We're a young company building standalone screw locking machines for small electronics assemblers, and the first ones must be running at customers this autumn. I need the workpiece positioning module: it takes the product, holds it, carries it 25 mm down to the screwdriver at 100 mm/s and tells the controller that the product is really home. We'll build 60 a year, with parts at about €1,300 a module.

It hangs under our 15 mm support plate, which we drill to suit, and the gantry drives upwards from below. Keep it within 280 mm wide, 300 front to back with its lines, 175 below the plate's underside and 140 above it. It must weigh under 4.5 kg, so one person can hold it up while the screws go in. The product is an 80 g ABS frame, 104 wide, 140 long and 7.5 thick, screwed side down. The operator slides it in from the rear with 25 N at most, and it mustn't get scratched. Its five screws stand in a row 4 mm right of the centreline, 92 to 132 behind the front edge, on a rib as high as the frame. Below the frame, a low cover runs from 14 left to 34.6 right of the centreline, and a post sticks out 3.5. The back has a 9.6 mm hole, 3 deep, 45 right of the centreline and 9 behind the front edge, which you may use. The driver's nose is 45 across, pushes with up to 260 N and finds a screw up to 0.5 mm off. Rate the module for 5 kg, as later products get heavier, and let us trim the working height by at least 1.5 mm.

The machine supplies air at 0.5 MPa, 24 V DC and M8 three-pin cordsets (IEC 61076-2-104). Valves, guard and controls are ours. The module's moving lines must unplug for a swap. Around us are machine shops, sheet metal and printing firms, moulders, a foundry and the usual automation catalogues.

# The design

**What the driver does to the fixture**

The hard load is the screwdriver: 260 N upwards, 4 mm right of centre. I put the two guides on a line 94 mm behind the product's front edge. The screws then stand from 2 mm in front of that line to 38 mm behind it. The worst screw tips the carriage with 260 N x 38 mm = 9.9 N m. The product weighs only 80 g, but the 5 kg rating adds 49 N to what the lift must raise.

**Thrust goes into a plate, not into the ledges**

The product hangs face down, so something must carry it from below. If ledges alone carried it, the driver would first lift it through its play. I put a flat nest plate directly behind the product, where the rib under the screws bears on it. Two jaws below form a track with 4.1 mm ledges. Four small ball plungers in the ledges hold the product up against the plate with about 10 N, so it already lies on the face that takes the thrust.

Aluminium is the obvious nest material. Plate and jaws hold about 0.65 litre, so aluminium would add some 0.85 kg to a module of about 3.7 kg and leave nothing of the 4.5 kg limit. Phenolic laminate is lighter and kinder to ABS. Its weakest section, beside the finger notch, is 43 wide and 14 thick. It sees about 5 MPa from 260 N over the 114 mm between supports, which is low for laminate that breaks at about 100 MPa.

**Holding it home without pushing against the driver**

A clamp on the product's back would press it off the nest plate, against the driver. I use a bolt instead. Two 6 mm ball plungers drop in behind the rear corners and push the product to the front lips with about 9 N. A 12 mm bore air cylinder then sends a bevelled acetal tip 1.5 mm into the hole in the back, with 0.3 mm free all round.

The bevel draws in a product that is up to 1.5 mm short. On one that is 2 mm short, the tip lands on the back 1.5 mm before the stroke's end and the "stop out" switch stays off. A small optical sensor sees that a product is there. Both signals together mean that it is home.

**Two heights, so an air cylinder**

An electric slide would need a motor, a drive and a controller axis to reach two fixed positions. The machine already has air, and a compact cylinder with 25 mm stroke suits the price.

- Bore 32 with a 16 mm rod gives 0.5 x π/4 x (32² - 16²) = 302 N, only 16% over the driver, which leaves little if the air pressure dips.
- Bore 40 gives 528 N, twice the thrust. I take that.

The rod passes through both ends. A nut on the upper end lands on the cylinder and raises the working height by up to 2 mm. It is set with the lift up, when it stands clear of the support plate.

The cylinder sits 30 mm right of centre. That leaves a 26 mm lever to the screws, or 6.8 N m more for the guides. The rod pushes on the carrier plate with its end face and pulls through a sleeve with 0.5 mm of side float, so rod and guides don't fight.

**Guides: plain bushes on hard shafts**

Ball bushes for 16 mm shafts are 24 to 28 mm outside and need a larger housing than my 26 mm body. They also cost more. Each of my housings holds two PTFE-lined bushes, 29 mm apart between centres.

- Each shaft takes half of both moments: 4.9 and 3.4 N m, together 6 N m.
- That is 6 N m / 29 mm = about 210 N per bush, or 0.9 MPa on 16 x 15 mm. This is light duty for such a bush, which takes over 100 MPa at rest.
- With 0.02 mm of play over 44 mm of guide, the screw heads, about 127 mm below the guides' middle, can move about 0.06 mm either way.

The left housing is dowelled to the support. The right one's dowels lie in slots, so it follows the shafts.

The shafts stand 105 mm clear of the plate and, with the lift down, end 3 mm above the guides. At 200 mm they would guide no better and add 0.3 kg.

**The stack between plate and nest**

The carrier plate is 12 mm 6061, 212 x 130. Two turned domes between it and the nest pass the thrust on. Two blocks at the front, with dowels, fix the nest's position. At the rod, the plate carries at most 121 N x 87 mm = 10.5 N m, which is about 4 MPa. Even on the channel's 7 mm floor, 92 mm wide, it would be 14 MPa, and 6061-T6 yields at about 240.

**Sixty a year means no tooling**

A mould of about €3,000 for one small clip would add €50 to every module in the first year. So plate, blocks, nest, jaws, sensor bracket and clips are milled, and round pieces are turned. The nut is sawn from hexagon bar. The connector bracket is laser-cut and folded. Milling asks for inside corners that a cutter can reach. It also lets seats and dowel holes be cut in one set-up, which is where the accuracy comes from. Cylinders, switches, shafts, bushes, plungers, sensor and connectors are bought. Both cylinders have rod ends made to order.

**Lines that pass under the cylinder**

With the lift up, the plate stops 2 mm below the lift cylinder. Two 4 mm tubes and three leads have to get past, so they lie in a channel 5 mm deep. A flush clip keeps them down. A second clip holds them at the rear edge, and from there they loop up to a fixed panel with M8 feed-throughs and tube unions. The lift switches plug in there too. The lift cylinder doesn't move, so the machine's tubes go straight to its ports.

**Building and servicing it**

1. Screw the channel clip and shafts to the plate, then slide on the guides.
2. Add the lift cylinder and fix its sleeve from below.
3. Add the stop cylinder, sensor and rear clip.
4. Fit the blocks, then the nest with its domes, then the jaws.
5. Screw the module and its connector bracket to the support from above.

Each jaw comes off with five screws, so a new product can have new jaws. Changing the lift cylinder means taking off jaws and nest first.

**Check against the brief**

- Stroke 25 mm: met. Speed 100 mm/s: to be tested with the machine's flow controls.
- Width: met, 250 of 280 mm. Below the support: met, 155 of 175 mm at the bottom. Above it: met, 38 of 140 mm to the lift rod's end with the lift up.
- Front to back: met, about 240 mm to the tube loops with the lift down. With it up their ends come 25 mm closer, so they bulge by less than 25 mm more, within the 300.
- Mass under 4.5 kg: met by estimate, about 3.7 kg.
- Thrust 260 N: met, against 528 N.
- 5 kg rating: the lift meets it, with about 80 N to raise. The ledge plungers don't hold that much. A product above about 1 kg sags by up to 0.4 mm until the driver pushes it up, so the rating is missed until stronger plungers are chosen and the insertion force is worked out with them.
- Screw within 0.5 mm: to be tested. Sideways, track 0.1, guides 0.06, pins and dowels 0.05 and shaft bending 0.06 make about 0.27 mm, before machining tolerances and the product's own. Front to back, the bolt lets the product stand 0.3 mm off its lips, which makes 0.47 mm, so all tolerances must be added up before release. If they pass 0.5 mm, the bolt must fit its hole more closely.
- Insertion under 25 N: to be tested; I estimate 18 N.
- Height trim: met, 2 mm against 1.5; it shortens the stroke to 23 mm.
- Driver's nose: met. The opening is 59 mm wide, with at least 5 mm free beside the 45 mm nose.
- No scratches: doubtful. The ledges' 2.4 mm steel balls press on the ABS with about 130 MPa (Hertz, 2.5 N each), and it starts to yield at about 70. The corner plungers' 5 mm acetal balls reach about 90 as the product slides past them. Larger plastic balls for both, and thicker ledges to house them, must be worked out, then tested.
- A sure home signal: to be tested.
- M8 connectors and unplugging: met for every line that moves.
- €1,300: not costed. Plain bushes, air drives and parts without tooling serve it, but quotes must show it before release.
- Running this autumn: not shown. Delivery times must be asked, above all for the two cylinders.

Weak spots that stay open, the first two until the buyer agrees to the safeguards named, which is still to be asked:

- The lift has no brake, so the machine's valves must hold it when the air is dumped. That takes a pilot-operated check valve at each of the cylinder's two ports, each with its own manual vent to let out the trapped air; whether the lower one clears the stop cylinder's fittings and lines, which rise past it, must still be checked.
- The 2 mm gap under the cylinder is a pinch point that relies on the guard. The operator loads by hand close by, so the guard must be a light curtain that keeps the lift still while hands are inside; its distance has to be worked out from the lift's measured stopping time.
- The "stop out" switch sees an estimated 2.8 mT and needs 2.5, so it must be proved on the first module. If it fails, it needs a stronger magnet or a keener switch.

The model that follows counts on the machine's light curtain and on a check valve at each of the lift cylinder's ports, but draws neither. Curtain and valves hold up its release: nobody should load a product with the air on until they are fitted and tested.

design.py (build123d, millimetres) builds the pieces and their assembly, and ends with product, the parts list, where each made piece names the folder of its shop programs. Its other words: bodies: what moves as one, the first standing still; joins: how the copies of a body hold; joints: a tree, each at 0 in the pose drawn; after: joints that move first; stops: copies that meet at the end of a range; cables: drawn only; order: each copy with the way it comes from, and how far; show: about six seconds of the product at work; stands: false if it is held, hung or bolted down; mounted: what a wall, door or bench holds; comes_out: pulls right out; prop: only held or worked on; part_of: the larger machine; yearly: how many are made in a year; spec: the ratings, loads, sizes and flows of such a product; aside: pushed off its place meanwhile; drives: what moves each axis; tools: tool points with their payload. Part 1 of 2:

FILE: design.py
"""Workpiece positioning module of a standalone screw locking machine.

The workpiece slides into the nest from behind. Ball plungers seat it against the jaws' lips and up against the nest
plate, which takes the screwdriver's thrust, and a small air cylinder bolts it there and proves that it is home.
A through-rod cylinder carries the nest on two guide shafts to the screwdriver, which works between the jaws.
"""
import math
from collections import namedtuple

from build123d import *

UP = (Align.CENTER, Align.CENTER, Align.MIN)
DOWN = (Align.CENTER, Align.CENTER, Align.MAX)
SIDES = (-1, 1)

# Fasteners, by thread size
PITCH = {2: 0.4, 3: 0.5, 4: 0.7, 5: 0.8, 6: 1, 8: 1.25}
CLEARANCE = {3: 3.4, 5: 5.5, 8: 8.5}
CAP_HEAD = {3: (5.5, 2.5), 5: (8.5, 4)}  # ISO 4762: head, key
BUTTON_HEAD = {8: (14, 4.4, 5)}  # ISO 7380: head, height, key
CBORE_D, CBORE_DEPTH = 9.5, 5.5  # for M5 heads
WASHER_HOLE, WASHER_D, WASHER_T, WASHER_SEAT_D = 5.3, 15, 1, 16  # ISO 7093, under every head on the laminate
WASHER_SEAT = CBORE_DEPTH + WASHER_T
DOWEL_D, DOWEL_L, DOWEL_OUT = 5.01, 16, 7  # ISO 8734, 5 m6
DOWEL_SLIP, DOWEL_PRESS = 5.03, 4.985  # reamed holes
PIN_D, PIN_PLAY = 5, 0.02  # ISO 8741 grooved pins in the laminate
INSERT_D, INSERT_L = 8, 10
LEAD_IN = 0.3

# Nest
NEST_W, NEST_R, NEST_T = 250, 10, 14
NEST_FRONT, NEST_REAR = -75, 50
GAP_X = {-1: -24, 1: 35}  # sides of the screwdriver's opening
RECESS_R = 5
RECESS_Y = -13
MARK_X, MARK_W, MARK_H, MARK_DEPTH = 3.5, 1.6, 5, 2  # setting slot
FINGER_X, FINGER_W, FINGER_DEPTH = -16, 30, 20  # notch in which the workpiece is pinched
JAW_T, JAW_R = 12, 2
JAW_FRONT, JAW_REAR = -100, 62  # the ledges run on behind the nest plate as a landing
LEDGE_T, LIP_T, REBATE_R, SIDE_PLAY = 4.1, 6, 3.5, 0.1  # the workpiece's track
RAMP_H, RAMP_ANGLE, RAMP_PAST = 2, 30, 0.5  # lead-in of the track's roof, ledges and walls
RAMP_SLOPE = math.tan(math.radians(RAMP_ANGLE))
RAMP_DEPTH = RAMP_H + RAMP_PAST * RAMP_SLOPE
GAP_FLARE, GAP_FLARE_L = 4, 30  # lead-in for the workpiece's cover
JAW_SCREWS = [(112, -58), (112, 37), (74, 37)]
JAW_DOWELS = [(112, -42), (112, 21)]

# Workpiece
WORK_W, WORK_L, WORK_R = 104, 140, 5
WORK_H = 7.5
WORK_Z = JAW_T - WORK_H
WORK_FRONT = JAW_FRONT + LIP_T
WORK_OUT = JAW_REAR - WORK_FRONT
WORK_SCREW_X = 4
# Each screw has the nest plate behind it, and all but the first tilt the carriage in its guides the same way as its weight does
WORK_SCREWS, WORK_SCREW_Y, WORK_SCREW_PITCH, WORK_RIB_W = 5, -2, 10, 7
SCREW_ROW = [(WORK_SCREW_X, WORK_SCREW_Y + k * WORK_SCREW_PITCH) for k in range(WORK_SCREWS)]
WORK_HOLE_D, WORK_HOLE_DEPTH = 9.6, 3  # takes the stop's tip with 0.3 to spare all round

# Press-in ball plungers
Plunger = namedtuple("Plunger", "d length collar_d collar_t ball stroke")
LIFTER = Plunger(d=3, length=4, collar_d=3.5, collar_t=0.6, ball=2.4, stroke=0.7)  # 1.8 to 3.5 N
DETENT = Plunger(d=6, length=7, collar_d=6.5, collar_t=1, ball=5, stroke=1.6)  # 6.5 to 13 N
PLUNGER_PRESS, COLLAR_PLAY = 0.05, 0.1
LIFTERS = [(45, -60), (45, 28)]  # in each ledge; the four hold the workpiece up with 10 N
LIFTER_PRESSED = LEDGE_T + LIFTER.stroke - WORK_Z
DETENT_BEHIND, DETENT_Z = 4, 7.5  # one behind each rear corner's centre; the two push it to the lips with 9 N
DETENT_Y = WORK_FRONT + WORK_L - WORK_R + DETENT_BEHIND
DETENT_X = WORK_W / 2 + SIDE_PLAY + COLLAR_PLAY  # face of the collar
DETENT_DROP = WORK_R + DETENT.ball / 2 - math.sqrt((WORK_R + DETENT.ball / 2) ** 2 - DETENT_BEHIND ** 2)
DETENT_PRESSED = DETENT.stroke - SIDE_PLAY - COLLAR_PLAY - DETENT_DROP
DETENT_POINT = 0.3 * DETENT.d  # of its drilled seat
MOUTH_X = DETENT_X + DETENT.collar_t
MOUTH_STEP = (34, 40)  # where the track's wall steps out for the collar

# Spacer blocks and domes
BLOCK_W, BLOCK_H, BLOCK_X, BLOCK_SINK = 40, 18, 79, 3
BLOCK_R = {-1: 3, 1: 5}
BLOCK_Y = NEST_FRONT + BLOCK_W / 2
BLOCK_Z = JAW_T + NEST_T - BLOCK_SINK
BLOCK_UPPER_SCREWS = [(-12, 0), (12, 0)]
BLOCK_LOWER_SCREWS = [(0, -12), (0, 12)]
BLOCK_UPPER_DOWELS = [(-12, -12), (12, 12)]
BLOCK_LOWER_DOWELS = [(12, -12)]
SEAT_PLAY, SEAT_R, SEAT_RUN_ON, DOWEL_SLOT = 0.2, 3.5, 2, 7
DOME_X, DOME_D, DOME_TOP_D, DOME_SINK = 57, 60, 41, 2
DOME_KNEE = (26.5, 9)  # where the cone turns into the crown
DOME_Z = JAW_T + NEST_T - DOME_SINK
DOME_H = BLOCK_Z + BLOCK_H - DOME_Z

# Carrier plate
PLATE_W, PLATE_T, PLATE_R, NOTCH_LIP = 212, 12, 10, 2
PLATE_FRONT, PLATE_REAR = -100, 30
PLATE_Z = BLOCK_Z + BLOCK_H
PLATE_TOP = PLATE_Z + PLATE_T
SENSOR_NOTCH, STOP_NOTCH = 7.4, 9.2
CHANNEL_X, CHANNEL_W, CHANNEL_DEPTH, CHANNEL_FRONT, CHANNEL_R = 51, 20, 5, -62, 5  # way for tubes and leads
GROOVE_W, GROOVE_Y, GROOVE_FRONT = 7, -42, -72  # way for the sensor's lead

# Guides
MOUNT_Z = 155  # underside of the host's support plate
SHAFT_X, SHAFT_D, SHAFT_FREE = 86, 16, 105  # with the lift down, the shafts end 3 above the guides
SHAFT_PLAY, SHAFT_CHAMFER = 0.02, 0.4  # g6 shafting in bushes sized by a burnishing mandrel
SHAFT_SEAT, SHAFT_THREAD, SHAFT_DRILL = 3, 18, 24
SHAFT_CBORE_D, SHAFT_CBORE_DEPTH = 15, 5
SHAFT_L = SHAFT_FREE + SHAFT_SEAT
GUIDE_D, GUIDE_L, FLANGE_W, FLANGE_T = 26, 50, 56, 10
FLANGE_DEPTH, FLANGE_HOLES = 41, 42
FLANGE_DOWELS = [(-14, -12), (14, 12)]  # 5 H7 for the host's dowels
GUIDE_Z = MOUNT_Z - GUIDE_L
BUSH_D, BUSH_L, WIPER_D, WIPER_T = 18, 15, 22, 3
BUSH_Z = (WIPER_T, GUIDE_L - WIPER_T - BUSH_L)  # the pressing mandrel stops on the floor of each wiper's seat

# Lift cylinder
AIR_MPA = 0.5
LIFT_X, LIFT_BORE, LIFT_STROKE, LIFT_W, LIFT_L, LIFT_CORNER = 30, 40, 25, 53, 75, 2.3
LIFT_Z = MOUNT_Z - LIFT_L
RIB_W, RIB_FOOT = 16, 21
RIB_H, LIFT_HOLES, LIFT_HOLE_D, LIFT_THREAD = 4, 40, 5.1, 12
PORT_D, PORT_PITCH, PORT_DEPTH, PORT_END, PORT_CHAMFER, ORIFICE = 9.73, 0.907, 6, 13, 0.4, 2  # G1/8
TRACK_X, TRACK_D, TRACK_MOUTH, TRACK_IN = 12, 4.1, 3, 2.4  # 4 mm C-slots for switches
SWITCH_L, SWITCH_BOOT, SWITCH_END, SWITCH_SCREW_L, SWITCH_SCREW_Z, SWITCH_LAMP_Z = 25, 5, 1, 4, 23, 17
ROD_D, ROD_FLATS, ROD_FLAT_L, ROD_FLAT_RUN = 16, 14, 6.3, 0.6
ROD_THREAD = 15
COVER_D, COVER_L, CIRCLIP_Z, CIRCLIP_T, CIRCLIP_D = 42, 11.5, 2, 1.75, 44.5  # DIN 472
COVER_RING_Z, ROD_BUSH_Z, ROD_BUSH_L = 7.5, 0.5, 5.5
ROD_SEAL_Z = 7  # inboard of the bush, beyond the reach of the rod's flats
PISTON_L, BUMPER_T, PISTON_SEAL_Z, MAGNET_Z, WEAR_RING_Z = 21, 3, 3, 8.5, 14.5
PISTON_Z = LIFT_Z + COVER_L + BUMPER_T
NUT_FLATS, NUT_T, NUT_GAP = 28.575, 10, 2.5  # 1 1/8 inch hexagon bar
NUT_PITCH, NUT_RELIEF_D, NUT_RELIEF, NUT_LOCK_Z = 1.5, 17, 2, 6
NUT_Z = MOUNT_Z + NUT_GAP
ROD_L = NUT_Z + NUT_T - PLATE_TOP
SLEEVE_D, SLEEVE_FLANGE_D, SLEEVE_FLANGE_T, JOINT_WEB = 11, 16, 2, 5  # floating rod joint
JOINT_FLOAT, JOINT_END_PLAY = 0.5, 0.1
SLEEVE_L = SLEEVE_FLANGE_T + JOINT_WEB + JOINT_END_PLAY

# Stop cylinder
STOP_X, STOP_BORE, STOP_STROKE, STOP_W, STOP_L, STOP_CORNER = 45, 12, 5, 32, 33, 6
STOP_Y, STOP_DEPTH, STOP_HOLES, STOP_CBORE = -85, 26, 22, 3.5
STOP_PORTS, STOP_TRACK_X, STOP_SWITCH_END, STOP_OUTLET_Z = (10, 27), 7.5, 2.5, 2
STOP_COVER_D, STOP_COVER_Z, STOP_COVER_L, STOP_PISTON_L = 13, 2, 7, 14
STOP_PISTON_Z = STOP_COVER_Z + STOP_COVER_L + STOP_STROKE
STOP_ROD_D, STOP_ROD_FLATS, STOP_ROD_TURN = 6, 5, 45
TIP_D, TIP_BEVEL, TIP_TOP = 10, 2, 29.5
TIP_L = 14
STUD_L, TIP_THREAD, STOP_ROD_THREAD = 12, 8, 8

# Part sensor
SENSOR_X, SENSOR_Z, SENSOR_L = -42, 40, 41
SENSOR_D, SENSOR_PITCH, SENSOR_NOSE_D, SENSOR_TAIL_D, SENSOR_HOLE = 4, 0.5, 3.2, 3.6, 4.2
SENSOR_NUT_FLATS, SENSOR_NUT_T = 6, 3
SENSOR_OUTLET, SENSOR_OUTLET_Z = 5, 39  # side outlet of the lead
SIGHT_D = 12  # the beam leaves through the empty nest's ledge
BRACKET_W, BRACKET_T, BRACKET_R, BRACKET_EDGE = 20, 5, 3, 4
BRACKET_DEPTH, BRACKET_SLOT_X, BRACKET_SCREWS, BRACKET_TRAVEL = 24, 10.5, 11, 2
BRACKET_POCKET_W, BRACKET_FLOOR = 6.4, 1.8
SENSOR_NOSE_L = PLATE_TOP - SENSOR_NUT_T - SENSOR_Z
SENSOR_HEAD_L = SENSOR_NOSE_L + 2 * SENSOR_NUT_T + BRACKET_T

# Tubes, leads and their connectors
TUBE_D, LEAD_D, FITTING_L = 4, 2, 16.7
LANES = [(-8.4, LEAD_D), (-4.9, LEAD_D), (-0.6, TUBE_D), (4.6, TUBE_D), (8.8, LEAD_D)]  # across the channel
LANE_Z = 9.4  # over the plate's underside
CLIP_W, CLIP_T, CLIP_R, CLIP_SCREWS, CLIP_SCREW_Z = 40, 5, 2, 30, 5
CLIP_THREAD, CLIP_DRILL = 8, 10  # in the plate's rear edge
CLIP_MOUTH = {LEAD_D: 1.6, TUBE_D: 3.2}
CLIP_GRIP = 0.2  # each seat squeezes its line
CHANNEL_CLIP_T, CHANNEL_CLIP_H, CHANNEL_CLIP_Y = 10, 7, -19  # under the lift barrel's front, flush with the plate
CHANNEL_CLIP_CBORE_D, CHANNEL_CLIP_CBORE = 6.5, 3.5  # for M3 heads
CHANNEL_CLIP_Z = PLATE_T - CHANNEL_CLIP_H
KEEPER_L, KEEPER_H, KEEPER_WALL = 12, 6, 0.7  # adhesive clip for the lift switches' leads
SHEET_T, BEND_R, PANEL_W, PANEL_H, PANEL_Y, PANEL_R = 2.66, 4, 52, 63, 48, 4
FOOT_HOLES = [(-16, 24), (16, 24)]  # tapped for the host's M5 screws
SOCKETS = [(-9, -53), (9, -53), (-18, -37), (0, -37), (18, -37)]  # lift down, lift up, part, stop out, stop in
UNIONS = [(-10, -20), (10, -20)]  # stop in, stop out
SOCKET_D, SOCKET_NECK, SOCKET_TAIL, UNION_D, UNION_END, PANEL_PLAY = 10, 7, 14, 12, 14, 0.3
SOCKET_FACE, SOCKET_FLOOR, SOCKET_BORE, PLUG_REACH, PLUG_OUT = 3, 4, 6.2, 6.5, 24


def outline(corners):
    """A flat face through corners (x, y, radius)."""
    with BuildSketch() as flat:
        with BuildLine():
            Polyline([(x, y) for x, y, _ in corners], close=True)
        make_face()
        for x, y, radius in corners:
            if radius:
                fillet(flat.vertices().sort_by_distance((x, y))[0], radius)
    return flat.sketch


def section(*points):
    """Half the section of a round piece, through points (radius, z)."""
    with BuildSketch(Plane.XZ) as half:
        with BuildLine():
            Polyline(points, close=True)
        make_face()
    return half.sketch


def band(inner, outer, z, height):
    """The section of a plain ring or groove, by its diameters."""
    return section((inner / 2, z), (outer / 2, z), (outer / 2, z + height), (inner / 2, z + height))


def seat(d, depth):
    """The room of a flat-bottomed seat with its lead-in, from z = 0 down."""
    with BuildPart() as room:
        revolve(section((0, 0), (d / 2 + LEAD_IN, 0), (d / 2, -LEAD_IN), (d / 2, -depth), (0, -depth)), Axis.Z)
    return room.part


def handed(points, sides=SIDES):
    """Points of the right side, for the sides asked for."""
    return [(side * x, y) for side in sides for x, y in points]


def on_blocks(points, sides=SIDES):
    return handed([(BLOCK_X + x, BLOCK_Y + y) for x, y in points], sides)


def from_above(points, z):
    return [Location((x, y, z)) for x, y in points]


def from_below(points, z=0):
    return [Location((x, y, z), (180, 0, 0)) for x, y in points]


def from_behind(points, y):
    return [Location((x, y, z), (-90, 0, 0)) for x, z in points]


def from_front(points, y):
    return [Location((x, y, z), (90, 0, 0)) for x, z in points]


def from_track(side, x):
    """On a detent's axis, looking toward the workpiece."""
    return Location((side * x, DETENT_Y, DETENT_Z), (0, -side * 90, 0))


# Hole patterns that two pieces share
SHAFTS = handed([(SHAFT_X, 0)])
DOMES = handed([(DOME_X, 0)])
STOP_SCREWS = [(STOP_X + side * STOP_HOLES / 2, STOP_Y) for side in SIDES]
SENSOR_SCREWS = [(SENSOR_X + BRACKET_SLOT_X, STOP_Y + side * BRACKET_SCREWS / 2) for side in SIDES]
CLIP_HOLES = [(CHANNEL_X + side * CLIP_SCREWS / 2, CLIP_SCREW_Z) for side in SIDES]
CHANNEL_CLIP_HOLES = [(CHANNEL_X + side * CLIP_SCREWS / 2, CHANNEL_CLIP_Y) for side in SIDES]
SWITCH_SCREW = Location((0, TRACK_D / 2, SWITCH_SCREW_Z), (90, 0, 0))
LIFT_PORTS = [(0, PORT_END), (0, LIFT_L - PORT_END)]
LIFT_SCREWS = handed([(LIFT_HOLES / 2, side * LIFT_HOLES / 2) for side in SIDES])
FLANGE_SCREWS = handed([(FLANGE_HOLES / 2, 0)])
FINGER_SIDES = [FINGER_X + side * FINGER_W / 2 for side in SIDES]


def plate_outline():
    with BuildSketch() as flat:
        with Locations((0, (PLATE_FRONT + PLATE_REAR) / 2)):
            RectangleRounded(PLATE_W, PLATE_REAR - PLATE_FRONT, PLATE_R)
        for x, width in ((SENSOR_X, SENSOR_NOTCH), (STOP_X, STOP_NOTCH)):
            with Locations((x, PLATE_FRONT)):
                SlotCenterToCenter(2 * (STOP_Y - PLATE_FRONT), width, rotation=90, mode=Mode.SUBTRACT)
            fillet(flat.vertices().sort_by_distance((x, PLATE_FRONT))[:2], NOTCH_LIP)
    return flat.sketch


def channel_outline():
    """The channel under the lift cylinder, and the groove that joins it from the sensor."""
    left, right, out = CHANNEL_X - CHANNEL_W / 2, CHANNEL_X + CHANNEL_W / 2, PLATE_REAR + CHANNEL_W
    half, end = GROOVE_W / 2, GROOVE_W / 2 - 0.1
    return outline([
        (right, out, CHANNEL_R), (left, out, CHANNEL_R), (left, GROOVE_Y + half, CHANNEL_R),
        (SENSOR_X - half, GROOVE_Y + half, CHANNEL_R + GROOVE_W), (SENSOR_X - half, GROOVE_FRONT, end),
        (SENSOR_X + half, GROOVE_FRONT, end), (SENSOR_X + half, GROOVE_Y - half, CHANNEL_R),
        (left, GROOVE_Y - half, CHANNEL_R), (left, CHANNEL_FRONT, CHANNEL_R), (right, CHANNEL_FRONT, CHANNEL_R)])


def nest_outline():
    half, left, right = NEST_W / 2, GAP_X[-1], GAP_X[1]
    (far, near), notch = FINGER_SIDES, NEST_REAR - FINGER_DEPTH
    return outline([
        (half, NEST_REAR, NEST_R), (near, NEST_REAR, RECESS_R), (near, notch, RECESS_R), (far, notch, RECESS_R),
        (far, NEST_REAR, RECESS_R), (-half, NEST_REAR, NEST_R), (-half, NEST_FRONT, NEST_R),
        (left, NEST_FRONT, RECESS_R), (left, RECESS_Y, RECESS_R), (right, RECESS_Y, RECESS_R),
        (right, NEST_FRONT, RECESS_R), (half, NEST_FRONT, NEST_R)])


def block_seat_outline(side):
    """A block's seat in the nest plate, open to the front."""
    with BuildSketch() as flat:
        with Locations((side * BLOCK_X, NEST_FRONT + BLOCK_W + SEAT_RUN_ON)):
            RectangleRounded(BLOCK_W + 2 * SEAT_PLAY, BLOCK_W + 3 * SEAT_R, SEAT_R, align=(Align.CENTER, Align.MAX))
    return flat.sketch


def jaw_outline(side):
    inner, outer = GAP_X[side], side * NEST_W / 2
    return outline([(inner, JAW_FRONT, JAW_R), (outer, JAW_FRONT, NEST_R), (outer, JAW_REAR, NEST_R),
                    (inner + side * GAP_FLARE, JAW_REAR, JAW_R), (inner, JAW_REAR - GAP_FLARE_L, NEST_R)][::side])


def rebate_outline(side):
    """The workpiece's track in a jaw: a lip stops it at the front, and the rear is flared."""
    inner, wall = GAP_X[side] - side * 2 * REBATE_R, side * (WORK_W / 2 + SIDE_PLAY)
    mouth, out = side * MOUTH_X, JAW_REAR + 3 * REBATE_R
    return outline([(inner, WORK_FRONT, REBATE_R), (wall, WORK_FRONT, REBATE_R), (wall, MOUTH_STEP[0], NEST_R),
                    (mouth, MOUTH_STEP[1], NEST_R), (mouth, NEST_REAR, REBATE_R),
                    (mouth + side * (out - NEST_REAR) * RAMP_SLOPE, out, REBATE_R), (inner, out, REBATE_R)][::side])


def ledge_ramp(side):
    """The room over the ramp at a ledge's rear end; it runs out in a cone beside the track."""
    reach = RAMP_H / RAMP_SLOPE + 2 * RAMP_PAST
    rise = reach * RAMP_SLOPE
    with BuildPart() as room:
        with BuildSketch(Plane.YZ):
            Polygon((0, 0), (reach, rise), (-reach, rise), align=None)
        extrude(amount=-side * WORK_W / 2)
        Cone(0, reach, rise, align=UP)
    return room.part


def dowel_slot_outline():
    """The right block's dowel only clocks the nest."""
    with BuildSketch() as flat:
        with Locations(on_blocks(BLOCK_LOWER_DOWELS, [1])):
            SlotOverall(DOWEL_SLOT, DOWEL_SLIP)
    return flat.sketch


def block_outline(side):
    with BuildSketch() as flat:
        RectangleRounded(BLOCK_W, BLOCK_W, BLOCK_R[side])
    return flat.sketch


def flange_outline():
    with BuildSketch() as flat:
        SlotOverall(FLANGE_W, FLANGE_DEPTH)
    return flat.sketch


def bracket_outline():
    with BuildSketch() as flat:
        with Locations((BRACKET_W / 2 - BRACKET_EDGE, 0)):
            RectangleRounded(BRACKET_W, BRACKET_DEPTH, BRACKET_R)
    return flat.sketch


def bracket_slot_outline(side):
    with BuildSketch() as flat:
        with Locations((BRACKET_SLOT_X, side * BRACKET_SCREWS / 2)):
            SlotCenterToCenter(BRACKET_TRAVEL, CLEARANCE[3], rotation=90)
    return flat.sketch


def bracket_pocket_outline():
    """It sinks both screw heads."""
    with BuildSketch() as flat:
        with Locations((BRACKET_SLOT_X, 0)):
            SlotCenterToCenter(BRACKET_SCREWS + BRACKET_TRAVEL, BRACKET_POCKET_W, rotation=90)
    return flat.sketch


def clip_outline():
    with BuildSketch() as flat:
        RectangleRounded(CLIP_W, PLATE_T, CLIP_R, align=(Align.CENTER, Align.MIN))
    return flat.sketch


def channel_clip_outline():
    with BuildSketch() as flat:
        SlotOverall(CLIP_W, CHANNEL_CLIP_T)
    return flat.sketch


def clip_pocket_outline():
    """The channel clip's seat in the carrier plate."""
    with BuildSketch() as flat:
        with Locations((CHANNEL_X, CHANNEL_CLIP_Y)):
            SlotOverall(CLIP_W + 2 * SEAT_PLAY, CHANNEL_CLIP_T + 2 * SEAT_PLAY)
    return flat.sketch


def dome_section():
    with BuildSketch(Plane.XZ) as half:
        with BuildLine():
            skirt = Line((DOME_D / 2, 0), DOME_KNEE)
            TangentArc(DOME_KNEE, (DOME_TOP_D / 2, DOME_H), tangent=skirt % 1)
            Polyline((DOME_TOP_D / 2, DOME_H), (0, DOME_H), (0, 0), (DOME_D / 2, 0))
        make_face()
    return half.sketch


# ---------------------------------------------------------------- Made pieces

def make_carrier_plate():
    with BuildPart() as plate:
        extrude(plate_outline(), PLATE_T)
        with BuildSketch(Plane.XY.offset(PLATE_T)):
            add(channel_outline())
        extrude(amount=-CHANNEL_DEPTH, mode=Mode.SUBTRACT)
        with BuildSketch(Plane.XY.offset(PLATE_T)):
            add(clip_pocket_outline())
        extrude(amount=-CHANNEL_CLIP_H, mode=Mode.SUBTRACT)
        with Locations(from_above(SHAFTS, PLATE_T)):  # seats 16 H7
            add(seat(SHAFT_D, SHAFT_SEAT), mode=Mode.SUBTRACT)
        with Locations(from_below(SHAFTS)):
            CounterBoreHole(CLEARANCE[8] / 2, SHAFT_CBORE_D / 2, SHAFT_CBORE_DEPTH)
        with Locations(from_below([(LIFT_X, 0)])):
            CounterBoreHole(SLEEVE_D / 2 + JOINT_FLOAT, SLEEVE_FLANGE_D / 2 + JOINT_FLOAT, PLATE_T - JOINT_WEB)
        with Locations(from_above(on_blocks(BLOCK_UPPER_SCREWS), PLATE_T)):
            CounterBoreHole(CLEARANCE[5] / 2, CBORE_D / 2, CBORE_DEPTH)
        with Locations(from_below(on_blocks(BLOCK_UPPER_DOWELS))):
            CounterSinkHole(DOWEL_SLIP / 2, DOWEL_SLIP / 2 + LEAD_IN, PLATE_T, 90)
        with Locations(DOMES):
            Hole(5 / 2)
        with Locations(STOP_SCREWS + SENSOR_SCREWS + CHANNEL_CLIP_HOLES):
            Hole(3 / 2)
        with Locations(from_behind(CLIP_HOLES, PLATE_REAR)):
            Cylinder(3 / 2, CLIP_THREAD, align=DOWN, mode=Mode.SUBTRACT)
            Cylinder(2.5 / 2, CLIP_DRILL, align=DOWN, mode=Mode.SUBTRACT)
    return plate.part


def make_guide_housing():
    """Screwed to the host from above. The left one is dowelled; the right one's dowels lie in slots along x, so that it follows the shafts."""
    with BuildPart() as housing:
        Cylinder(GUIDE_D / 2, GUIDE_L, align=UP)
        chamfer(housing.edges().sort_by(Axis.Z)[0], LEAD_IN)
        with BuildSketch(Plane.XY.offset(GUIDE_L)):
            add(flange_outline())
        extrude(amount=-FLANGE_T)
        with Locations(from_above([(0, 0)], GUIDE_L) + from_below([(0, 0)])):
            add(seat(WIPER_D, WIPER_T), mode=Mode.SUBTRACT)
            with Locations((0, 0, -WIPER_T)):  # 18 H7 for two ISO 3547 bushes
                add(seat(BUSH_D, GUIDE_L / 2), mode=Mode.SUBTRACT)
        with Locations(FLANGE_SCREWS):  # M6
            Hole(6 / 2)
        with Locations(from_above(FLANGE_DOWELS, GUIDE_L)):
            CounterSinkHole(PIN_D / 2, PIN_D / 2 + LEAD_IN, FLANGE_T, 90)
    return housing.part


def spacer_block(side):
    with BuildPart() as block:
        extrude(block_outline(side), BLOCK_H)
        with Locations(BLOCK_UPPER_SCREWS + BLOCK_LOWER_SCREWS):
            Hole(5 / 2)
        with Locations(from_above(handed(BLOCK_UPPER_DOWELS, [side]), BLOCK_H) + from_below(handed(BLOCK_LOWER_DOWELS, [side]))):
            CounterSinkHole(DOWEL_PRESS / 2, DOWEL_PRESS / 2 + LEAD_IN, BLOCK_H, 90)
    return block.part


def make_left_block():
    return spacer_block(-1)


def make_right_block():
    return spacer_block(1)


def make_dome():
    """A stand-off: the nest is screwed to the carrier plate through it, and it takes the screwdriver's thrust."""
    with BuildPart() as dome:
        revolve(dome_section(), Axis.Z)
        with Locations(from_below([(0, 0)])):
            CounterSinkHole(CLEARANCE[5] / 2, CLEARANCE[5] / 2 + LEAD_IN, counter_sink_angle=90)
    return dome.part


def make_nest_plate():
    with BuildPart() as nest:
        extrude(nest_outline(), NEST_T)
        with BuildSketch(Plane.XY.offset(NEST_T)):
            add([block_seat_outline(side) for side in SIDES])
        extrude(amount=-BLOCK_SINK, mode=Mode.SUBTRACT)
        with Locations(from_above(DOMES, NEST_T)):
            add(seat(DOME_D + 2 * SEAT_PLAY, DOME_SINK), mode=Mode.SUBTRACT)
        with BuildSketch():
            with Locations((MARK_X, RECESS_Y)):
                SlotOverall(2 * MARK_DEPTH, MARK_W, rotation=90)
        extrude(amount=MARK_H, mode=Mode.SUBTRACT)
        extrude(dowel_slot_outline(), NEST_T, mode=Mode.SUBTRACT)
        with Locations(from_above(on_blocks(BLOCK_LOWER_DOWELS, [-1]), NEST_T - BLOCK_SINK)):
            CounterSinkHole(DOWEL_SLIP / 2, DOWEL_SLIP / 2 + LEAD_IN, NEST_T, 90)
        with Locations(on_blocks(BLOCK_LOWER_SCREWS)):
            Hole(CLEARANCE[5] / 2)
        with Locations(from_below(DOMES)):
            CounterBoreHole(CLEARANCE[5] / 2, WASHER_SEAT_D / 2, WASHER_SEAT)
        with BuildSketch(Plane.YZ):  # lead-in of the track's roof
            Polygon((NEST_REAR - RAMP_H / RAMP_SLOPE, 0), (NEST_REAR, 0), (NEST_REAR, RAMP_H), align=None)
        extrude(amount=NEST_W / 2, both=True, mode=Mode.SUBTRACT)
        with Locations(handed(JAW_SCREWS)):
            Hole(INSERT_D / 2)
        with Locations(from_below(handed(JAW_DOWELS))):
            CounterSinkHole(PIN_D / 2, PIN_D / 2 + LEAD_IN, NEST_T, 90)
    return nest.part


def nest_jaw(side):
    with BuildPart() as jaw:
        extrude(jaw_outline(side), JAW_T)
        with BuildSketch(Plane.XY.offset(LEDGE_T)):
            add(rebate_outline(side))
        extrude(amount=JAW_T, mode=Mode.SUBTRACT)
        with Locations((side * WORK_W / 2, JAW_REAR + RAMP_PAST, LEDGE_T - RAMP_DEPTH)):
            add(ledge_ramp(side), mode=Mode.SUBTRACT)
        with Locations(from_above(handed(LIFTERS, [side]), LEDGE_T)):
            CounterBoreHole(LIFTER.d / 2, (LIFTER.collar_d + COLLAR_PLAY) / 2, LIFTER.collar_t)
        with Locations(from_track(side, MOUTH_X)):  # 6 H7 for the plunger's press fit
            Cylinder(DETENT.d / 2, DETENT.length, align=DOWN, mode=Mode.SUBTRACT)
            with Locations((0, 0, -DETENT.length)):
                Cone(0, DETENT.d / 2, DETENT_POINT, align=DOWN, mode=Mode.SUBTRACT)
        with Locations(from_below(handed(JAW_SCREWS, [side]) + on_blocks(BLOCK_LOWER_SCREWS, [side]))):
            CounterBoreHole(CLEARANCE[5] / 2, WASHER_SEAT_D / 2, WASHER_SEAT)
        with Locations(from_above(handed(JAW_DOWELS, [side]), JAW_T)):
            CounterSinkHole(DOWEL_SLIP / 2, DOWEL_SLIP / 2 + LEAD_IN, JAW_T, 90)
        if side < 0:
            with Locations((SENSOR_X, STOP_Y)):
                Hole(SIGHT_D / 2)
    return jaw.part


def make_left_jaw():
    return nest_jaw(-1)


def make_right_jaw():
    return nest_jaw(1)


def make_floating_sleeve():
    """Clamped to the rod's end, it lifts the plate by its flange and lets it float sideways."""
    with BuildPart() as sleeve:
        Cylinder(SLEEVE_FLANGE_D / 2, SLEEVE_FLANGE_T, align=UP)
        Cylinder(SLEEVE_D / 2, SLEEVE_L, align=UP)
        chamfer(sleeve.edges().sort_by(Axis.Z)[-1], LEAD_IN)
        Hole(CLEARANCE[8] / 2)
    return sleeve.part


def make_stroke_nut():
    """Screwed down the upper rod, it raises the lowest position by up to 2. It is set with the lift up, clear of the host's support."""
    with BuildPart() as nut:
        with BuildSketch():
            RegularPolygon(NUT_FLATS / 2, 6, major_radius=False)
        extrude(amount=NUT_T)
        with Locations(from_below([(0, 0)])):
            CounterBoreHole(ROD_D / 2, NUT_RELIEF_D / 2, NUT_RELIEF)
        with Locations(from_behind([(0, NUT_LOCK_Z)], 0)):
            Cylinder(4 / 2, NUT_FLATS, align=UP, mode=Mode.SUBTRACT)
    return nut.part


def make_stop_tip():
    """Its bevel draws in a workpiece that is up to 1.5 short, then bolts it without pressing it off the nest plate."""
    with BuildPart() as tip:
        Cylinder(TIP_D / 2, TIP_L, align=DOWN)
        chamfer(tip.edges().sort_by(Axis.Z)[0], TIP_BEVEL)
        Hole(2.5 / 2)  # a key reaches the stud through it
        Cylinder(3 / 2, TIP_THREAD, align=DOWN, mode=Mode.SUBTRACT)
    return tip.part


def make_sensor_bracket():
    with BuildPart() as bracket:
        extrude(bracket_outline(), BRACKET_T)
        Hole(SENSOR_HOLE / 2)
        for side in SIDES:
            extrude(bracket_slot_outline(side), BRACKET_T, mode=Mode.SUBTRACT)
        with BuildSketch(Plane.XY.offset(BRACKET_FLOOR)):
            add(bracket_pocket_outline())
        extrude(amount=BRACKET_T, mode=Mode.SUBTRACT)
    return bracket.part


def make_line_clip():
    """Tubes and leads snap into it where they leave the plate"""
    with BuildPart() as clip:
        with BuildSketch():
            add(clip_outline())
            for x, d in LANES:
                with Locations((x, LANE_Z)):
                    Circle((d - CLIP_GRIP) / 2, mode=Mode.SUBTRACT)
                    Rectangle(CLIP_MOUTH[d], PLATE_T, align=(Align.CENTER, Align.MIN), mode=Mode.SUBTRACT)
        extrude(amount=CLIP_T)
        with Locations(handed([(CLIP_SCREWS / 2, CLIP_SCREW_Z)])):
            Hole(CLEARANCE[3] / 2)
    return clip.part


def make_channel_clip():
    """It keeps tubes and leads down in the channel where they pass under the lift barrel"""
    with BuildPart() as clip:
        extrude(channel_clip_outline(), CHANNEL_CLIP_H)
        with BuildSketch(Plane.XZ):
            for x, d in LANES:
                with Locations((x, LANE_Z - CHANNEL_CLIP_Z)):
                    Circle((d - CLIP_GRIP) / 2)
                    Rectangle(CLIP_MOUTH[d], CHANNEL_CLIP_H, align=(Align.CENTER, Align.MIN))
        extrude(amount=CHANNEL_CLIP_T / 2, both=True, mode=Mode.SUBTRACT)
        with Locations(from_above(handed([(CLIP_SCREWS / 2, 0)]), CHANNEL_CLIP_H)):
            CounterBoreHole(CLEARANCE[3] / 2, CHANNEL_CLIP_CBORE_D / 2, CHANNEL_CLIP_CBORE)
    return clip.part


def make_connector_bracket():
    """It hangs from the host's support. The module's lines plug in from behind; the host's come from the side, between panel and lift cylinder"""
    inside = PANEL_Y - SHEET_T
    with BuildPart() as bracket:
        with BuildSketch(Plane.YZ):
            add(outline([(0, 0, 0), (0, -SHEET_T, 0), (inside, -SHEET_T, BEND_R), (inside, -PANEL_H, 0),
                         (PANEL_Y, -PANEL_H, 0), (PANEL_Y, 0, BEND_R + SHEET_T)]))
        extrude(amount=PANEL_W / 2, both=True)
        fillet(bracket.edges().filter_by(Axis.Z).group_by(Axis.Y)[0] + bracket.edges().filter_by(Axis.Y).group_by(Axis.Z)[0], PANEL_R)
        with Locations(from_behind(SOCKETS, PANEL_Y)):
            Hole((SOCKET_D + PANEL_PLAY) / 2)
        with Locations(from_behind(UNIONS, PANEL_Y)):
            Hole((UNION_D + PANEL_PLAY) / 2)
        with Locations(FOOT_HOLES):
            Hole(5 / 2)
    return bracket.part


# ---------------------------------------------------------------- Rings and seals

def ring(inner, outer, height):
    with BuildPart() as part:
        revolve(band(inner, outer, 0, height), Axis.Z)
    return part.part


def o_ring(bore, cord):
    with BuildPart() as part:
        Torus((bore + cord) / 2, cord / 2)
    return part.part


def lip_seal(inner, outer, height):
    """A U-cup with its lips toward +z; the inner lip is drawn free, into the rod that it presses on."""
    a, b = inner / 2, outer / 2
    lip = (b - a) / 4
    with BuildPart() as part:
        revolve(section((a + 0.2, 0), (b, 0), (b, height), (b - lip, height), ((a + b) / 2, height / 2),
                        (a + lip / 2, height), (a - 0.6 * lip, height)), Axis.Z)
    return part.part


def bore_circlip(groove, width, thickness, gap):
    """DIN 472, sprung into its groove."""
    eye = groove / 2 - 0.8 * width
    with BuildPart() as part:
        with BuildSketch():
            Circle(groove / 2)
            with Locations((0, -0.2 * width)):
                Circle(eye, mode=Mode.SUBTRACT)
            eyes = handed([(gap / 2 + width / 2, -math.sqrt(eye ** 2 - (gap / 2 + width / 2) ** 2))])
            with Locations(eyes):
                Circle(0.65 * width)
                Circle(0.3 * width, mode=Mode.SUBTRACT)
            Rectangle(gap, groove, align=(Align.CENTER, Align.MAX), mode=Mode.SUBTRACT)
        extrude(amount=thickness)
    return part.part


# ---------------------------------------------------------------- Guide parts and ball plungers, bought

def make_guide_shaft():
    with BuildPart() as shaft:
        Cylinder((SHAFT_D - SHAFT_PLAY) / 2, SHAFT_L, align=UP)
        chamfer(shaft.edges().filter_by(GeomType.CIRCLE), SHAFT_CHAMFER)
        Cylinder(6.8 / 2, SHAFT_DRILL, align=UP, mode=Mode.SUBTRACT)
        Cylinder(8 / 2, SHAFT_THREAD, align=UP, mode=Mode.SUBTRACT)
    return shaft.part


def make_guide_bush():
    with BuildPart() as bush:
        revolve(band(SHAFT_D, BUSH_D, 0, BUSH_L), Axis.Z)
        chamfer(bush.edges().filter_by(GeomType.CIRCLE), 0.2)
        with Locations((0, -BUSH_D / 2)):  # the joint of the rolled strip
            Box(0.2, BUSH_D, BUSH_L, align=UP, mode=Mode.SUBTRACT)
    return bush.part


def make_guide_wiper():
    return lip_seal(SHAFT_D, WIPER_D, WIPER_T)


def plunger_body(size):
    """The collar's face lies on z = 0, and its rolled-in lip keeps the ball; the spring is left out"""
    radius, lip = size.ball / 2, size.ball / 16
    mouth = math.sqrt(radius ** 2 - (radius - size.stroke - lip) ** 2)
    with BuildPart() as body:
        Cylinder((size.d + PLUNGER_PRESS) / 2, size.length, align=DOWN)
        chamfer(body.edges().sort_by(Axis.Z)[0], LEAD_IN)
        Cylinder(size.collar_d / 2, size.collar_t, align=DOWN)
        Cylinder(mouth, lip, align=DOWN, mode=Mode.SUBTRACT)
        with Locations((0, 0, -lip)):
            Cylinder(radius + 0.05, 0.85 * size.length, align=DOWN, mode=Mode.SUBTRACT)
    return body.part


def plunger_ball(size):
    with BuildPart() as ball:
        with Locations((0, 0, size.stroke - size.ball / 2)):
            Sphere(size.ball / 2)
    return ball.part


def make_lifter_body():
    return plunger_body(LIFTER)


def make_lifter_ball():
    return plunger_ball(LIFTER)


def make_detent_body():
    return plunger_body(DETENT)


def make_detent_ball():
    return plunger_ball(DETENT)


# ---------------------------------------------------------------- Lift cylinder, bought

def switch_track():
    """A C-slot in a face that lies on y = 0 and looks toward -y."""
    with BuildSketch() as track:
        with Locations((0, TRACK_IN)):
            Circle(TRACK_D / 2)
        Rectangle(TRACK_MOUTH, TRACK_IN, align=(Align.CENTER, Align.MIN))
    return track.sketch


def make_lift_barrel():
    half = LIFT_W / 2
    with BuildPart() as barrel:
        with BuildSketch() as profile:
            Rectangle(LIFT_W, LIFT_W)
            chamfer(profile.vertices(), LIFT_CORNER)
            with Locations([Rot(0, 0, turn) * Pos(side * TRACK_X, -half) for turn in (-90, 0, 90) for side in SIDES]):
                add(switch_track(), mode=Mode.SUBTRACT)
            for side in SIDES:
                chamfer(profile.vertices().sort_by_distance((side * (TRACK_X + TRACK_MOUTH / 2), -half))[0], 0.8)
            with Locations((0, -half - RIB_H / 2)):
                Trapezoid(RIB_FOOT, RIB_H, math.degrees(math.atan2(2 * RIB_H, RIB_FOOT - RIB_W)), rotation=180)
        extrude(amount=LIFT_L)
        Hole(LIFT_BORE / 2)
        with Locations(from_above([(0, 0)], LIFT_L) + from_below([(0, 0)])):
            Hole(COVER_D / 2, COVER_L)
            with Locations(LIFT_SCREWS):  # tapped M6 at both ends; the host's screws come from above
                CounterBoreHole(LIFT_HOLE_D / 2, 6 / 2, LIFT_THREAD)
            with Locations((0, 0, -CIRCLIP_Z)):
                Cylinder(CIRCLIP_D / 2, CIRCLIP_T + 0.1, align=DOWN, mode=Mode.SUBTRACT)
        with Locations(from_front(LIFT_PORTS, -half - RIB_H)):
            CounterSinkHole(PORT_D / 2, PORT_D / 2 + PORT_CHAMFER, PORT_DEPTH, 90)
            Hole(ORIFICE / 2, half)
    return barrel.part


def make_lift_rod_cover():
    seat = CIRCLIP_Z + CIRCLIP_T
    with BuildPart() as cover:
        revolve(band(ROD_D + 0.4, 28, 0, seat), Axis.Z)
        revolve(band(ROD_D + 0.4, COVER_D - 0.06, seat, COVER_L - seat), Axis.Z)
        revolve(band(COVER_D - 2.4, COVER_D, COVER_RING_Z - 1, 2), Axis.Z, mode=Mode.SUBTRACT)
        revolve(band(ROD_D, 22, ROD_SEAL_Z, 3), Axis.Z, mode=Mode.SUBTRACT)
        revolve(band(ROD_D, 19, 0, ROD_BUSH_Z + ROD_BUSH_L), Axis.Z, mode=Mode.SUBTRACT)
    return cover.part


def make_lift_circlip():
    return bore_circlip(CIRCLIP_D, 4.1, CIRCLIP_T, 7)


def make_lift_cover_o_ring():
    return o_ring(COVER_D - 2.7, 1.5)


def make_lift_rod_seal():
    return lip_seal(ROD_D, 22, 2.8)


def make_lift_rod_bush():
    return ring(ROD_D + 0.05, 19, ROD_BUSH_L)


def make_lift_rod():
    with BuildPart() as rod:
        Cylinder(ROD_D / 2, ROD_L, align=UP)
        chamfer(rod.edges().filter_by(GeomType.CIRCLE), LEAD_IN)
        with BuildSketch(Plane.YZ):  # spanner flats with a sloped run-out
            Polygon((ROD_FLATS / 2, 0), (ROD_D / 2, 0), (ROD_D / 2, ROD_FLAT_L + ROD_FLAT_RUN), (ROD_FLATS / 2, ROD_FLAT_L), align=None)
            mirror(about=Plane.YZ)
        extrude(amount=ROD_D / 2, both=True, mode=Mode.SUBTRACT)
        Cylinder(8 / 2, ROD_THREAD, align=UP, mode=Mode.SUBTRACT)
    return rod.part


def make_lift_piston():
    with BuildPart() as piston:
        revolve(band(ROD_D, LIFT_BORE - 0.4, 0, PISTON_L), Axis.Z)
        revolve(band(34, LIFT_BORE, PISTON_SEAL_Z, 3), Axis.Z, mode=Mode.SUBTRACT)
        revolve(band(30, LIFT_BORE, MAGNET_Z, 4), Axis.Z, mode=Mode.SUBTRACT)
        revolve(band(37, LIFT_BORE, WEAR_RING_Z, 4), Axis.Z, mode=Mode.SUBTRACT)
        revolve(band(ROD_D, ROD_D + 2.4, PISTON_L / 2 - 1, 2), Axis.Z, mode=Mode.SUBTRACT)
    return piston.part


def make_lift_piston_seal():
    with BuildPart() as seal:
        with BuildSketch(Plane.XZ):
            with Locations(((34 + LIFT_BORE) / 4, 1.5)):
                SlotOverall(3.4, 2.4)
        revolve(axis=Axis.Z)
    return seal.part


def make_lift_piston_o_ring():
    return o_ring(ROD_D - 0.3, 1.5)


def make_lift_magnet():
    return ring(30, LIFT_BORE - 1, 4)


def make_lift_wear_ring():
    return ring(37, LIFT_BORE - 0.06, 4)


def make_lift_bumper():
    return ring(20, 30, BUMPER_T)


def cylinder_switch(outlet):
    """Magnetic switch for a C-slot that opens toward -y; its own screw jacks it against the slot's lips."""
    with BuildPart() as switch:
        with BuildSketch():
            Circle(TRACK_D / 2)
            Rectangle(TRACK_MOUTH - 0.2, TRACK_IN, align=(Align.CENTER, Align.MAX))
        extrude(amount=SWITCH_L)
        with Locations(outlet):
            Cylinder(2.6 / 2, SWITCH_BOOT, align=UP)
        with Locations(SWITCH_SCREW):
            Hole(2 / 2)
        with Locations(from_front([(0, SWITCH_LAMP_Z)], -TRACK_IN)):  # lamp window
            Box(1.4, 2.4, 0.3, align=DOWN, mode=Mode.SUBTRACT)
    return switch.part


def make_switch_screw():
    with BuildPart() as screw:
        revolve(section((0, 0), (0.3, 0), (1, 0.7), (1, SWITCH_SCREW_L), (0, SWITCH_SCREW_L)), Axis.Z)
        with Locations((0, 0, SWITCH_SCREW_L)):
            Box(0.4, 3, 0.8, align=DOWN, mode=Mode.SUBTRACT)
    return screw.part


def make_lift_switch():
    return cylinder_switch(from_below([(0, 0)]))


# ---------------------------------------------------------------- Stop cylinder, bought

def make_stop_barrel():
    half = STOP_DEPTH / 2
    with BuildPart() as barrel:
        with BuildSketch() as profile:
            Rectangle(STOP_W, STOP_DEPTH)
            chamfer(profile.vertices(), STOP_CORNER)
            with Locations((0, -half)):  # stepped front groove
                Rectangle(7.6, 4, mode=Mode.SUBTRACT)
                Rectangle(3, 9, mode=Mode.SUBTRACT)
            chamfer([profile.vertices().sort_by_distance(lip)[0] for lip in handed([(7.6 / 2, -half), (3 / 2, 2 - half)])], 0.4)
            with Locations(handed([(STOP_TRACK_X, half)])):
                add(switch_track(), rotation=180, mode=Mode.SUBTRACT)
        extrude(amount=STOP_L)
        with Locations(from_below([(0, 0)])):
            CounterBoreHole(STOP_BORE / 2, STOP_COVER_D / 2, STOP_COVER_Z + STOP_COVER_L, STOP_PISTON_Z + STOP_PISTON_L)
        revolve(band(STOP_BORE, STOP_COVER_D + 0.6, STOP_COVER_Z - 1, 1.1), Axis.Z, mode=Mode.SUBTRACT)
        with Locations(from_above(handed([(STOP_HOLES / 2, 0)]), STOP_L)):
            CounterBoreHole(CLEARANCE[3] / 2, 6.5 / 2, STOP_CBORE)
        with Locations(from_behind([(0, z) for z in STOP_PORTS], half)):  # M5 ports
            CounterBoreHole(1.5 / 2, 5 / 2, 5, half)
    return barrel.part


def make_stop_rod_cover():
    with BuildPart() as cover:
        revolve(band(STOP_ROD_D + 0.05, STOP_COVER_D - 0.04, 0, STOP_COVER_L), Axis.Z)
        revolve(band(STOP_ROD_D, 9, 1, 2.2), Axis.Z, mode=Mode.SUBTRACT)
        revolve(band(STOP_COVER_D - 1.6, STOP_COVER_D, STOP_COVER_L - 2.7, 1.4), Axis.Z, mode=Mode.SUBTRACT)
    return cover.part


def make_stop_circlip():
    return bore_circlip(STOP_COVER_D + 0.6, 1.8, 1, 3)


def make_stop_cover_o_ring():
    return o_ring(STOP_COVER_D - 1.8, 1)


def make_stop_rod_seal():
    return lip_seal(STOP_ROD_D, 9, 2)


def make_stop_rod():
    free = PLATE_TOP - TIP_TOP
    with BuildPart() as rod:
        Cylinder(STOP_ROD_D / 2, free + STOP_PISTON_Z + STOP_PISTON_L / 2, align=UP)
        chamfer(rod.edges().sort_by(Axis.Z)[0], 0.4)
        with Locations(handed([((STOP_ROD_FLATS + STOP_ROD_D) / 2, 0)])):
            Box(STOP_ROD_D, STOP_ROD_D, free, align=UP, mode=Mode.SUBTRACT)
        Cylinder(3 / 2, STOP_ROD_THREAD, align=UP, mode=Mode.SUBTRACT)
    return rod.part


def make_stop_piston():
    with BuildPart() as piston:
        Cylinder(8 / 2, STOP_PISTON_L, align=UP)  # its two noses end the stroke
        with Locations((0, 0, STOP_PISTON_L / 2)):
            Cylinder((STOP_BORE - 0.1) / 2, STOP_PISTON_L - 4)
        revolve(band(8, STOP_BORE, 3.5, 3), Axis.Z, mode=Mode.SUBTRACT)
        revolve(band(STOP_BORE - 2.6, STOP_BORE, 8.5, 2), Axis.Z, mode=Mode.SUBTRACT)
        Cylinder(STOP_ROD_D / 2, STOP_PISTON_L / 2, align=UP, mode=Mode.SUBTRACT)
    return piston.part


def make_stop_piston_seal():
    return o_ring(STOP_BORE - 2.8, 1.5)


def make_stop_magnet():
    return ring(8, STOP_BORE - 0.5, 3)


def make_stop_switch():
    return cylinder_switch(from_front([(0, STOP_OUTLET_Z)], 0))


def make_stop_fitting():
    with BuildPart() as fitting:
        Cylinder(5 / 2, 4, align=DOWN)
        with BuildSketch():
            RegularPolygon(10 / 2, 6, major_radius=False, rotation=30)
        extrude(amount=4)
        Cylinder(9.8 / 2, FITTING_L - 2.2, align=UP)
        Cylinder(8 / 2, FITTING_L, align=UP)  # release collar
        with Locations((0, 0, FITTING_L)):
            CounterBoreHole(2.5 / 2, TUBE_D / 2 + 0.1, 15)
    return fitting.part


# ---------------------------------------------------------------- Sensor and connectors, bought

def make_sensor_head():
    with BuildPart() as head:
        Cylinder(SENSOR_NOSE_D / 2, SENSOR_NOSE_L, align=UP)
        with Locations((0, 0, SENSOR_NOSE_L)):
            Cylinder(SENSOR_D / 2, SENSOR_HEAD_L - SENSOR_NOSE_L, align=UP)
        Cylinder(2.4 / 2, 0.3, align=UP, mode=Mode.SUBTRACT)  # lens
    return head.part


def make_sensor_tail():
    with BuildPart() as tail:
        Cylinder(SENSOR_TAIL_D / 2, SENSOR_L - SENSOR_HEAD_L, align=UP)
        with Locations(from_behind([(0, SENSOR_OUTLET_Z - SENSOR_HEAD_L)], 0)):
            Cylinder(2.8 / 2, SENSOR_OUTLET, align=UP)
    return tail.part


def thin_nut(d, flats, thickness):
    with BuildPart() as nut:
        with BuildSketch():
            RegularPolygon(flats / 2, 6, major_radius=False)
        extrude(amount=thickness)
        Hole(d / 2)
    return nut.part


def make_sensor_nut():
    return thin_nut(SENSOR_D, SENSOR_NUT_FLATS, SENSOR_NUT_T)


def make_socket_shell():
    """M8 panel feed-through to IEC 61076-2-104; the host's cordset screws onto its tail."""
    with BuildPart() as shell:
        Cylinder(SOCKET_D / 2, SOCKET_NECK, align=DOWN)
        Cylinder(8 / 2, SOCKET_TAIL, align=DOWN)
        Cylinder(13 / 2, SOCKET_FACE, align=UP)
        chamfer(shell.edges().sort_by(Axis.Z)[-1], 0.4)
        with Locations((0, 0, SOCKET_FACE)):
            CounterBoreHole(SOCKET_BORE / 2, 8 / 2, SOCKET_FACE + SOCKET_FLOOR)
    return shell.part

def make_socket_insert():
    with BuildPart() as insert:
        with Locations((0, 0, -SOCKET_NECK)):
            Cylinder(SOCKET_BORE / 2, SOCKET_NECK - SOCKET_FLOOR, align=UP)
            Cylinder(5.4 / 2, SOCKET_NECK + 2.5, align=UP)
            with PolarLocations(1.7, 3, 30):  # pins toward the host
                Cylinder(1 / 2, 5.5, align=DOWN)
        with Locations((0, 0, 2.5)):
            with PolarLocations(1.7, 3, 30):  # contacts
                Hole(1 / 2, 6)
            with Locations((0, 5.4 / 2)):  # keyway
                Box(0.9, 0.7, 6, align=DOWN, mode=Mode.SUBTRACT)
    return insert.part


def make_socket_nut():
    return thin_nut(SOCKET_D, 12, 2.5)


def make_lead_plug():
    """M8 plug to IEC 61076-2-104, moulded on a sensor's lead with its bend relief."""
    with BuildPart() as plug:
        revolve(section((0, -0.5), (2.8, -0.5), (2.8, -PLUG_REACH), (4, -PLUG_REACH), (4, 0), (5, 0), (5, 4.5),
                        (4.4, 4.5), (4.4, 16), (2.8, 17), (2, PLUG_OUT), (0, PLUG_OUT)), Axis.Z)
        with PolarLocations(1.7, 3, 30):  # pins
            Cylinder(1 / 2, 5.5, align=DOWN)
        with PolarLocations(5.2, 12):  # grip of the coupling ring
            Cylinder(0.6, 4.5, align=UP, mode=Mode.SUBTRACT)
    return plug.part


def make_lead_keeper():
    wall, lip = KEEPER_WALL, KEEPER_WALL + LEAD_D
    with BuildPart() as keeper:
        extrude(section((0, 0), (lip + wall, 0), (lip + wall, KEEPER_H), (lip, KEEPER_H), (lip - 0.5, KEEPER_H - 0.7),
                        (lip, KEEPER_H - 1.2), (lip, wall), (wall, wall), (wall, KEEPER_H), (0, KEEPER_H)), KEEPER_L / 2, both=True)
    return keeper.part


def make_bulkhead_union():
    with BuildPart() as union:
        Cylinder(UNION_D / 2, 2 * UNION_END - 4)
        Cylinder(8 / 2, 2 * UNION_END)  # release collars
        with BuildSketch():
            RegularPolygon(14 / 2, 6, major_radius=False)
        extrude(amount=4)
        with Locations(from_above([(0, 0)], UNION_END) + from_below([(0, 0)], -UNION_END)):
            CounterBoreHole(2.5 / 2, TUBE_D / 2 + 0.1, UNION_END - 1)
    return union.part


def make_union_nut():
    return thin_nut(UNION_D, 14, 4)


# ---------------------------------------------------------------- Fasteners

def cap_screw(d, length):
    head, key = CAP_HEAD[d]
    with BuildPart() as screw:
        Cylinder(head / 2, d, align=UP)
        Cylinder(d / 2, length, align=DOWN)
        ends = screw.edges().filter_by(GeomType.CIRCLE).sort_by(Axis.Z)
        chamfer([ends[0], ends[-1]], d / 10)
        with BuildSketch(Plane.XY.offset(d)):
            RegularPolygon(key / 2, 6, major_radius=False)
        extrude(amount=-0.55 * d, mode=Mode.SUBTRACT)
    return screw.part


def button_screw(d, length):
    head, height, key = BUTTON_HEAD[d]
    rim, crown = (head / 2, 0.15 * height), (0.62 * key, height)
    with BuildPart() as screw:
        with BuildSketch(Plane.XZ):
            with BuildLine():
                Polyline(crown, (0, height), (0, -length), (d / 2, -length), (d / 2, 0), (head / 2, 0), rim)
                RadiusArc(crown, rim, 0.55 * head)
            make_face()
        revolve(axis=Axis.Z)
        chamfer(screw.edges().filter_by(GeomType.CIRCLE).sort_by(Axis.Z)[0], 0.5)
        with BuildSketch(Plane.XY.offset(height)):
            RegularPolygon(key / 2, 6, major_radius=False)
        extrude(amount=-0.6 * height, mode=Mode.SUBTRACT)
    return screw.part


def make_washer():
    return ring(WASHER_HOLE, WASHER_D, WASHER_T)


def make_tip_stud():
    with BuildPart() as stud:
        Cylinder(3 / 2, STUD_L, align=DOWN)
        chamfer(stud.edges().sort_by(Axis.Z)[0], 0.35)
        with BuildSketch():
            RegularPolygon(1.5 / 2, 6, major_radius=False)
        extrude(amount=-2, mode=Mode.SUBTRACT)
    return stud.part


def make_lock_screw():
    with BuildPart() as screw:
        revolve(section((0, 0), (0.95, 0), (0.95, 0.9), (1.6, 0.9), (2, 1.3), (2, 6), (0, 6)), Axis.Z)
        with BuildSketch(Plane.XY.offset(6)):
            RegularPolygon(2 / 2, 6, major_radius=False)
        extrude(amount=-2.5, mode=Mode.SUBTRACT)
    return screw.part


def make_dowel():
    with BuildPart() as pin:
        Cylinder(DOWEL_D / 2, DOWEL_L, align=UP)
        chamfer(pin.edges().filter_by(GeomType.CIRCLE), 0.4)
    return pin.part


def make_grooved_pin():
    """Its grooved half bites into the nest plate, and its plain half locates a jaw."""
    with BuildPart() as pin:
        Cylinder((PIN_D - PIN_PLAY) / 2, DOWEL_L, align=UP)
        with Locations((0, 0, DOWEL_L / 2)):
            Cylinder(PIN_D / 2 + 0.02, DOWEL_L / 2, align=UP)  # the ridges, 5.25 across before they bite
        ends = pin.edges().filter_by(GeomType.CIRCLE).sort_by(Axis.Z)
        chamfer([ends[0], ends[-1]], 0.4)
        with BuildSketch(Plane.XY.offset(DOWEL_L)):
            with PolarLocations(PIN_D / 2, 3, 30):
                Rectangle(0.5, 0.5, rotation=45)
        extrude(amount=-DOWEL_L / 2, mode=Mode.SUBTRACT)
    return pin.part


def make_thread_insert():
    with BuildPart() as insert:
        Cylinder(INSERT_D / 2, INSERT_L, align=UP)
        chamfer(insert.edges().sort_by(Axis.Z)[-1], 0.6)
        Hole(5 / 2)
        Box(INSERT_D, 1.2, 1, align=UP, mode=Mode.SUBTRACT)  # driver slot
    return insert.part


def make_workpiece():
    """The customer's product: a thin frame with a raised cover, whose five screws go into a rib as high as the frame."""
    cover, relief, left, right = 1.2, 0.3, -14, GAP_X[1] - 0.4
    screws = [(x, y - WORK_FRONT) for x, y in SCREW_ROW]
    with BuildPart() as work:
        with BuildSketch():
            RectangleRounded(WORK_W, WORK_L, WORK_R, align=(Align.CENTER, Align.MIN))
        extrude(amount=WORK_H)
        chamfer(work.edges().group_by(Axis.Z)[0], 1)
        with BuildSketch(Plane.XY.offset(WORK_H)):  # hollow back and its rib
            with Locations((0, WORK_L / 2)):
                RectangleRounded(WORK_W - 28, WORK_L - 28, WORK_R)
            SlotCenterPoint(screws[WORK_SCREWS // 2], screws[0], WORK_RIB_W, mode=Mode.SUBTRACT)
        extrude(amount=2 - WORK_H, mode=Mode.SUBTRACT)
        with Locations((STOP_X, STOP_Y - WORK_FRONT, WORK_H)):
            Hole(WORK_HOLE_D / 2, WORK_HOLE_DEPTH)
        for start, end in ((-30, -23), (-20.5, -16.5), (-1.5, 2.5), (19.5, 38)):  # three pads stand between these on the front rim
            with Locations(((start + end) / 2, 0, WORK_H)):
                Box(end - start, 30, relief, align=DOWN, mode=Mode.SUBTRACT)
        with BuildSketch(Plane.XZ.offset(-3)):  # cover
            Polygon((left, 0), (left + 3.5, -cover), (right, -cover), (right, 0), align=None)
        extrude(amount=6 - WORK_L)
        for start, end in ((-11.5, 20), (22, right)):  # bright strips along its front
            with Locations(((start + end) / 2, 2.5)):
                Box(end - start, 1, cover / 2, align=DOWN)
        with Locations(from_below(screws, -cover)):  # screw heads
            Cylinder(4.4 / 2, 0.6, align=UP)
            with Locations((0, 0, 0.6)):
                Cone(4.4 / 2, 3.6 / 2, 0.4, align=UP)
        with Locations(from_below([(24, 12)], -cover)):  # post, with a groove round its end
            Cylinder(3.6 / 2, 2.3, align=UP)
            with Locations((0, 0, 1.5)):
                add(ring(3.2, 4, 0.3), mode=Mode.SUBTRACT)
        for x, d in ((-18, 4.4), (-3, 0.8), (11.5, 0.8)):
            with Locations(from_front([(x, 4)], 0)):
                Hole(d / 2, 1.5 * d)
    return work.part


# ---------------------------------------------------------------- Places

LIFT = Location((LIFT_X, 0, LIFT_Z))
LIFT_ENDS = [LIFT, LIFT * Location((0, 0, LIFT_L), (0, 180, 0))]
LIFT_SWITCHES = [end * Pos(TRACK_X, TRACK_IN - LIFT_W / 2, LIFT_L - SWITCH_END - SWITCH_L) for end in LIFT_ENDS]
PISTON = Location((LIFT_X, 0, PISTON_Z))
STOP = Location((STOP_X, STOP_Y, PLATE_TOP))
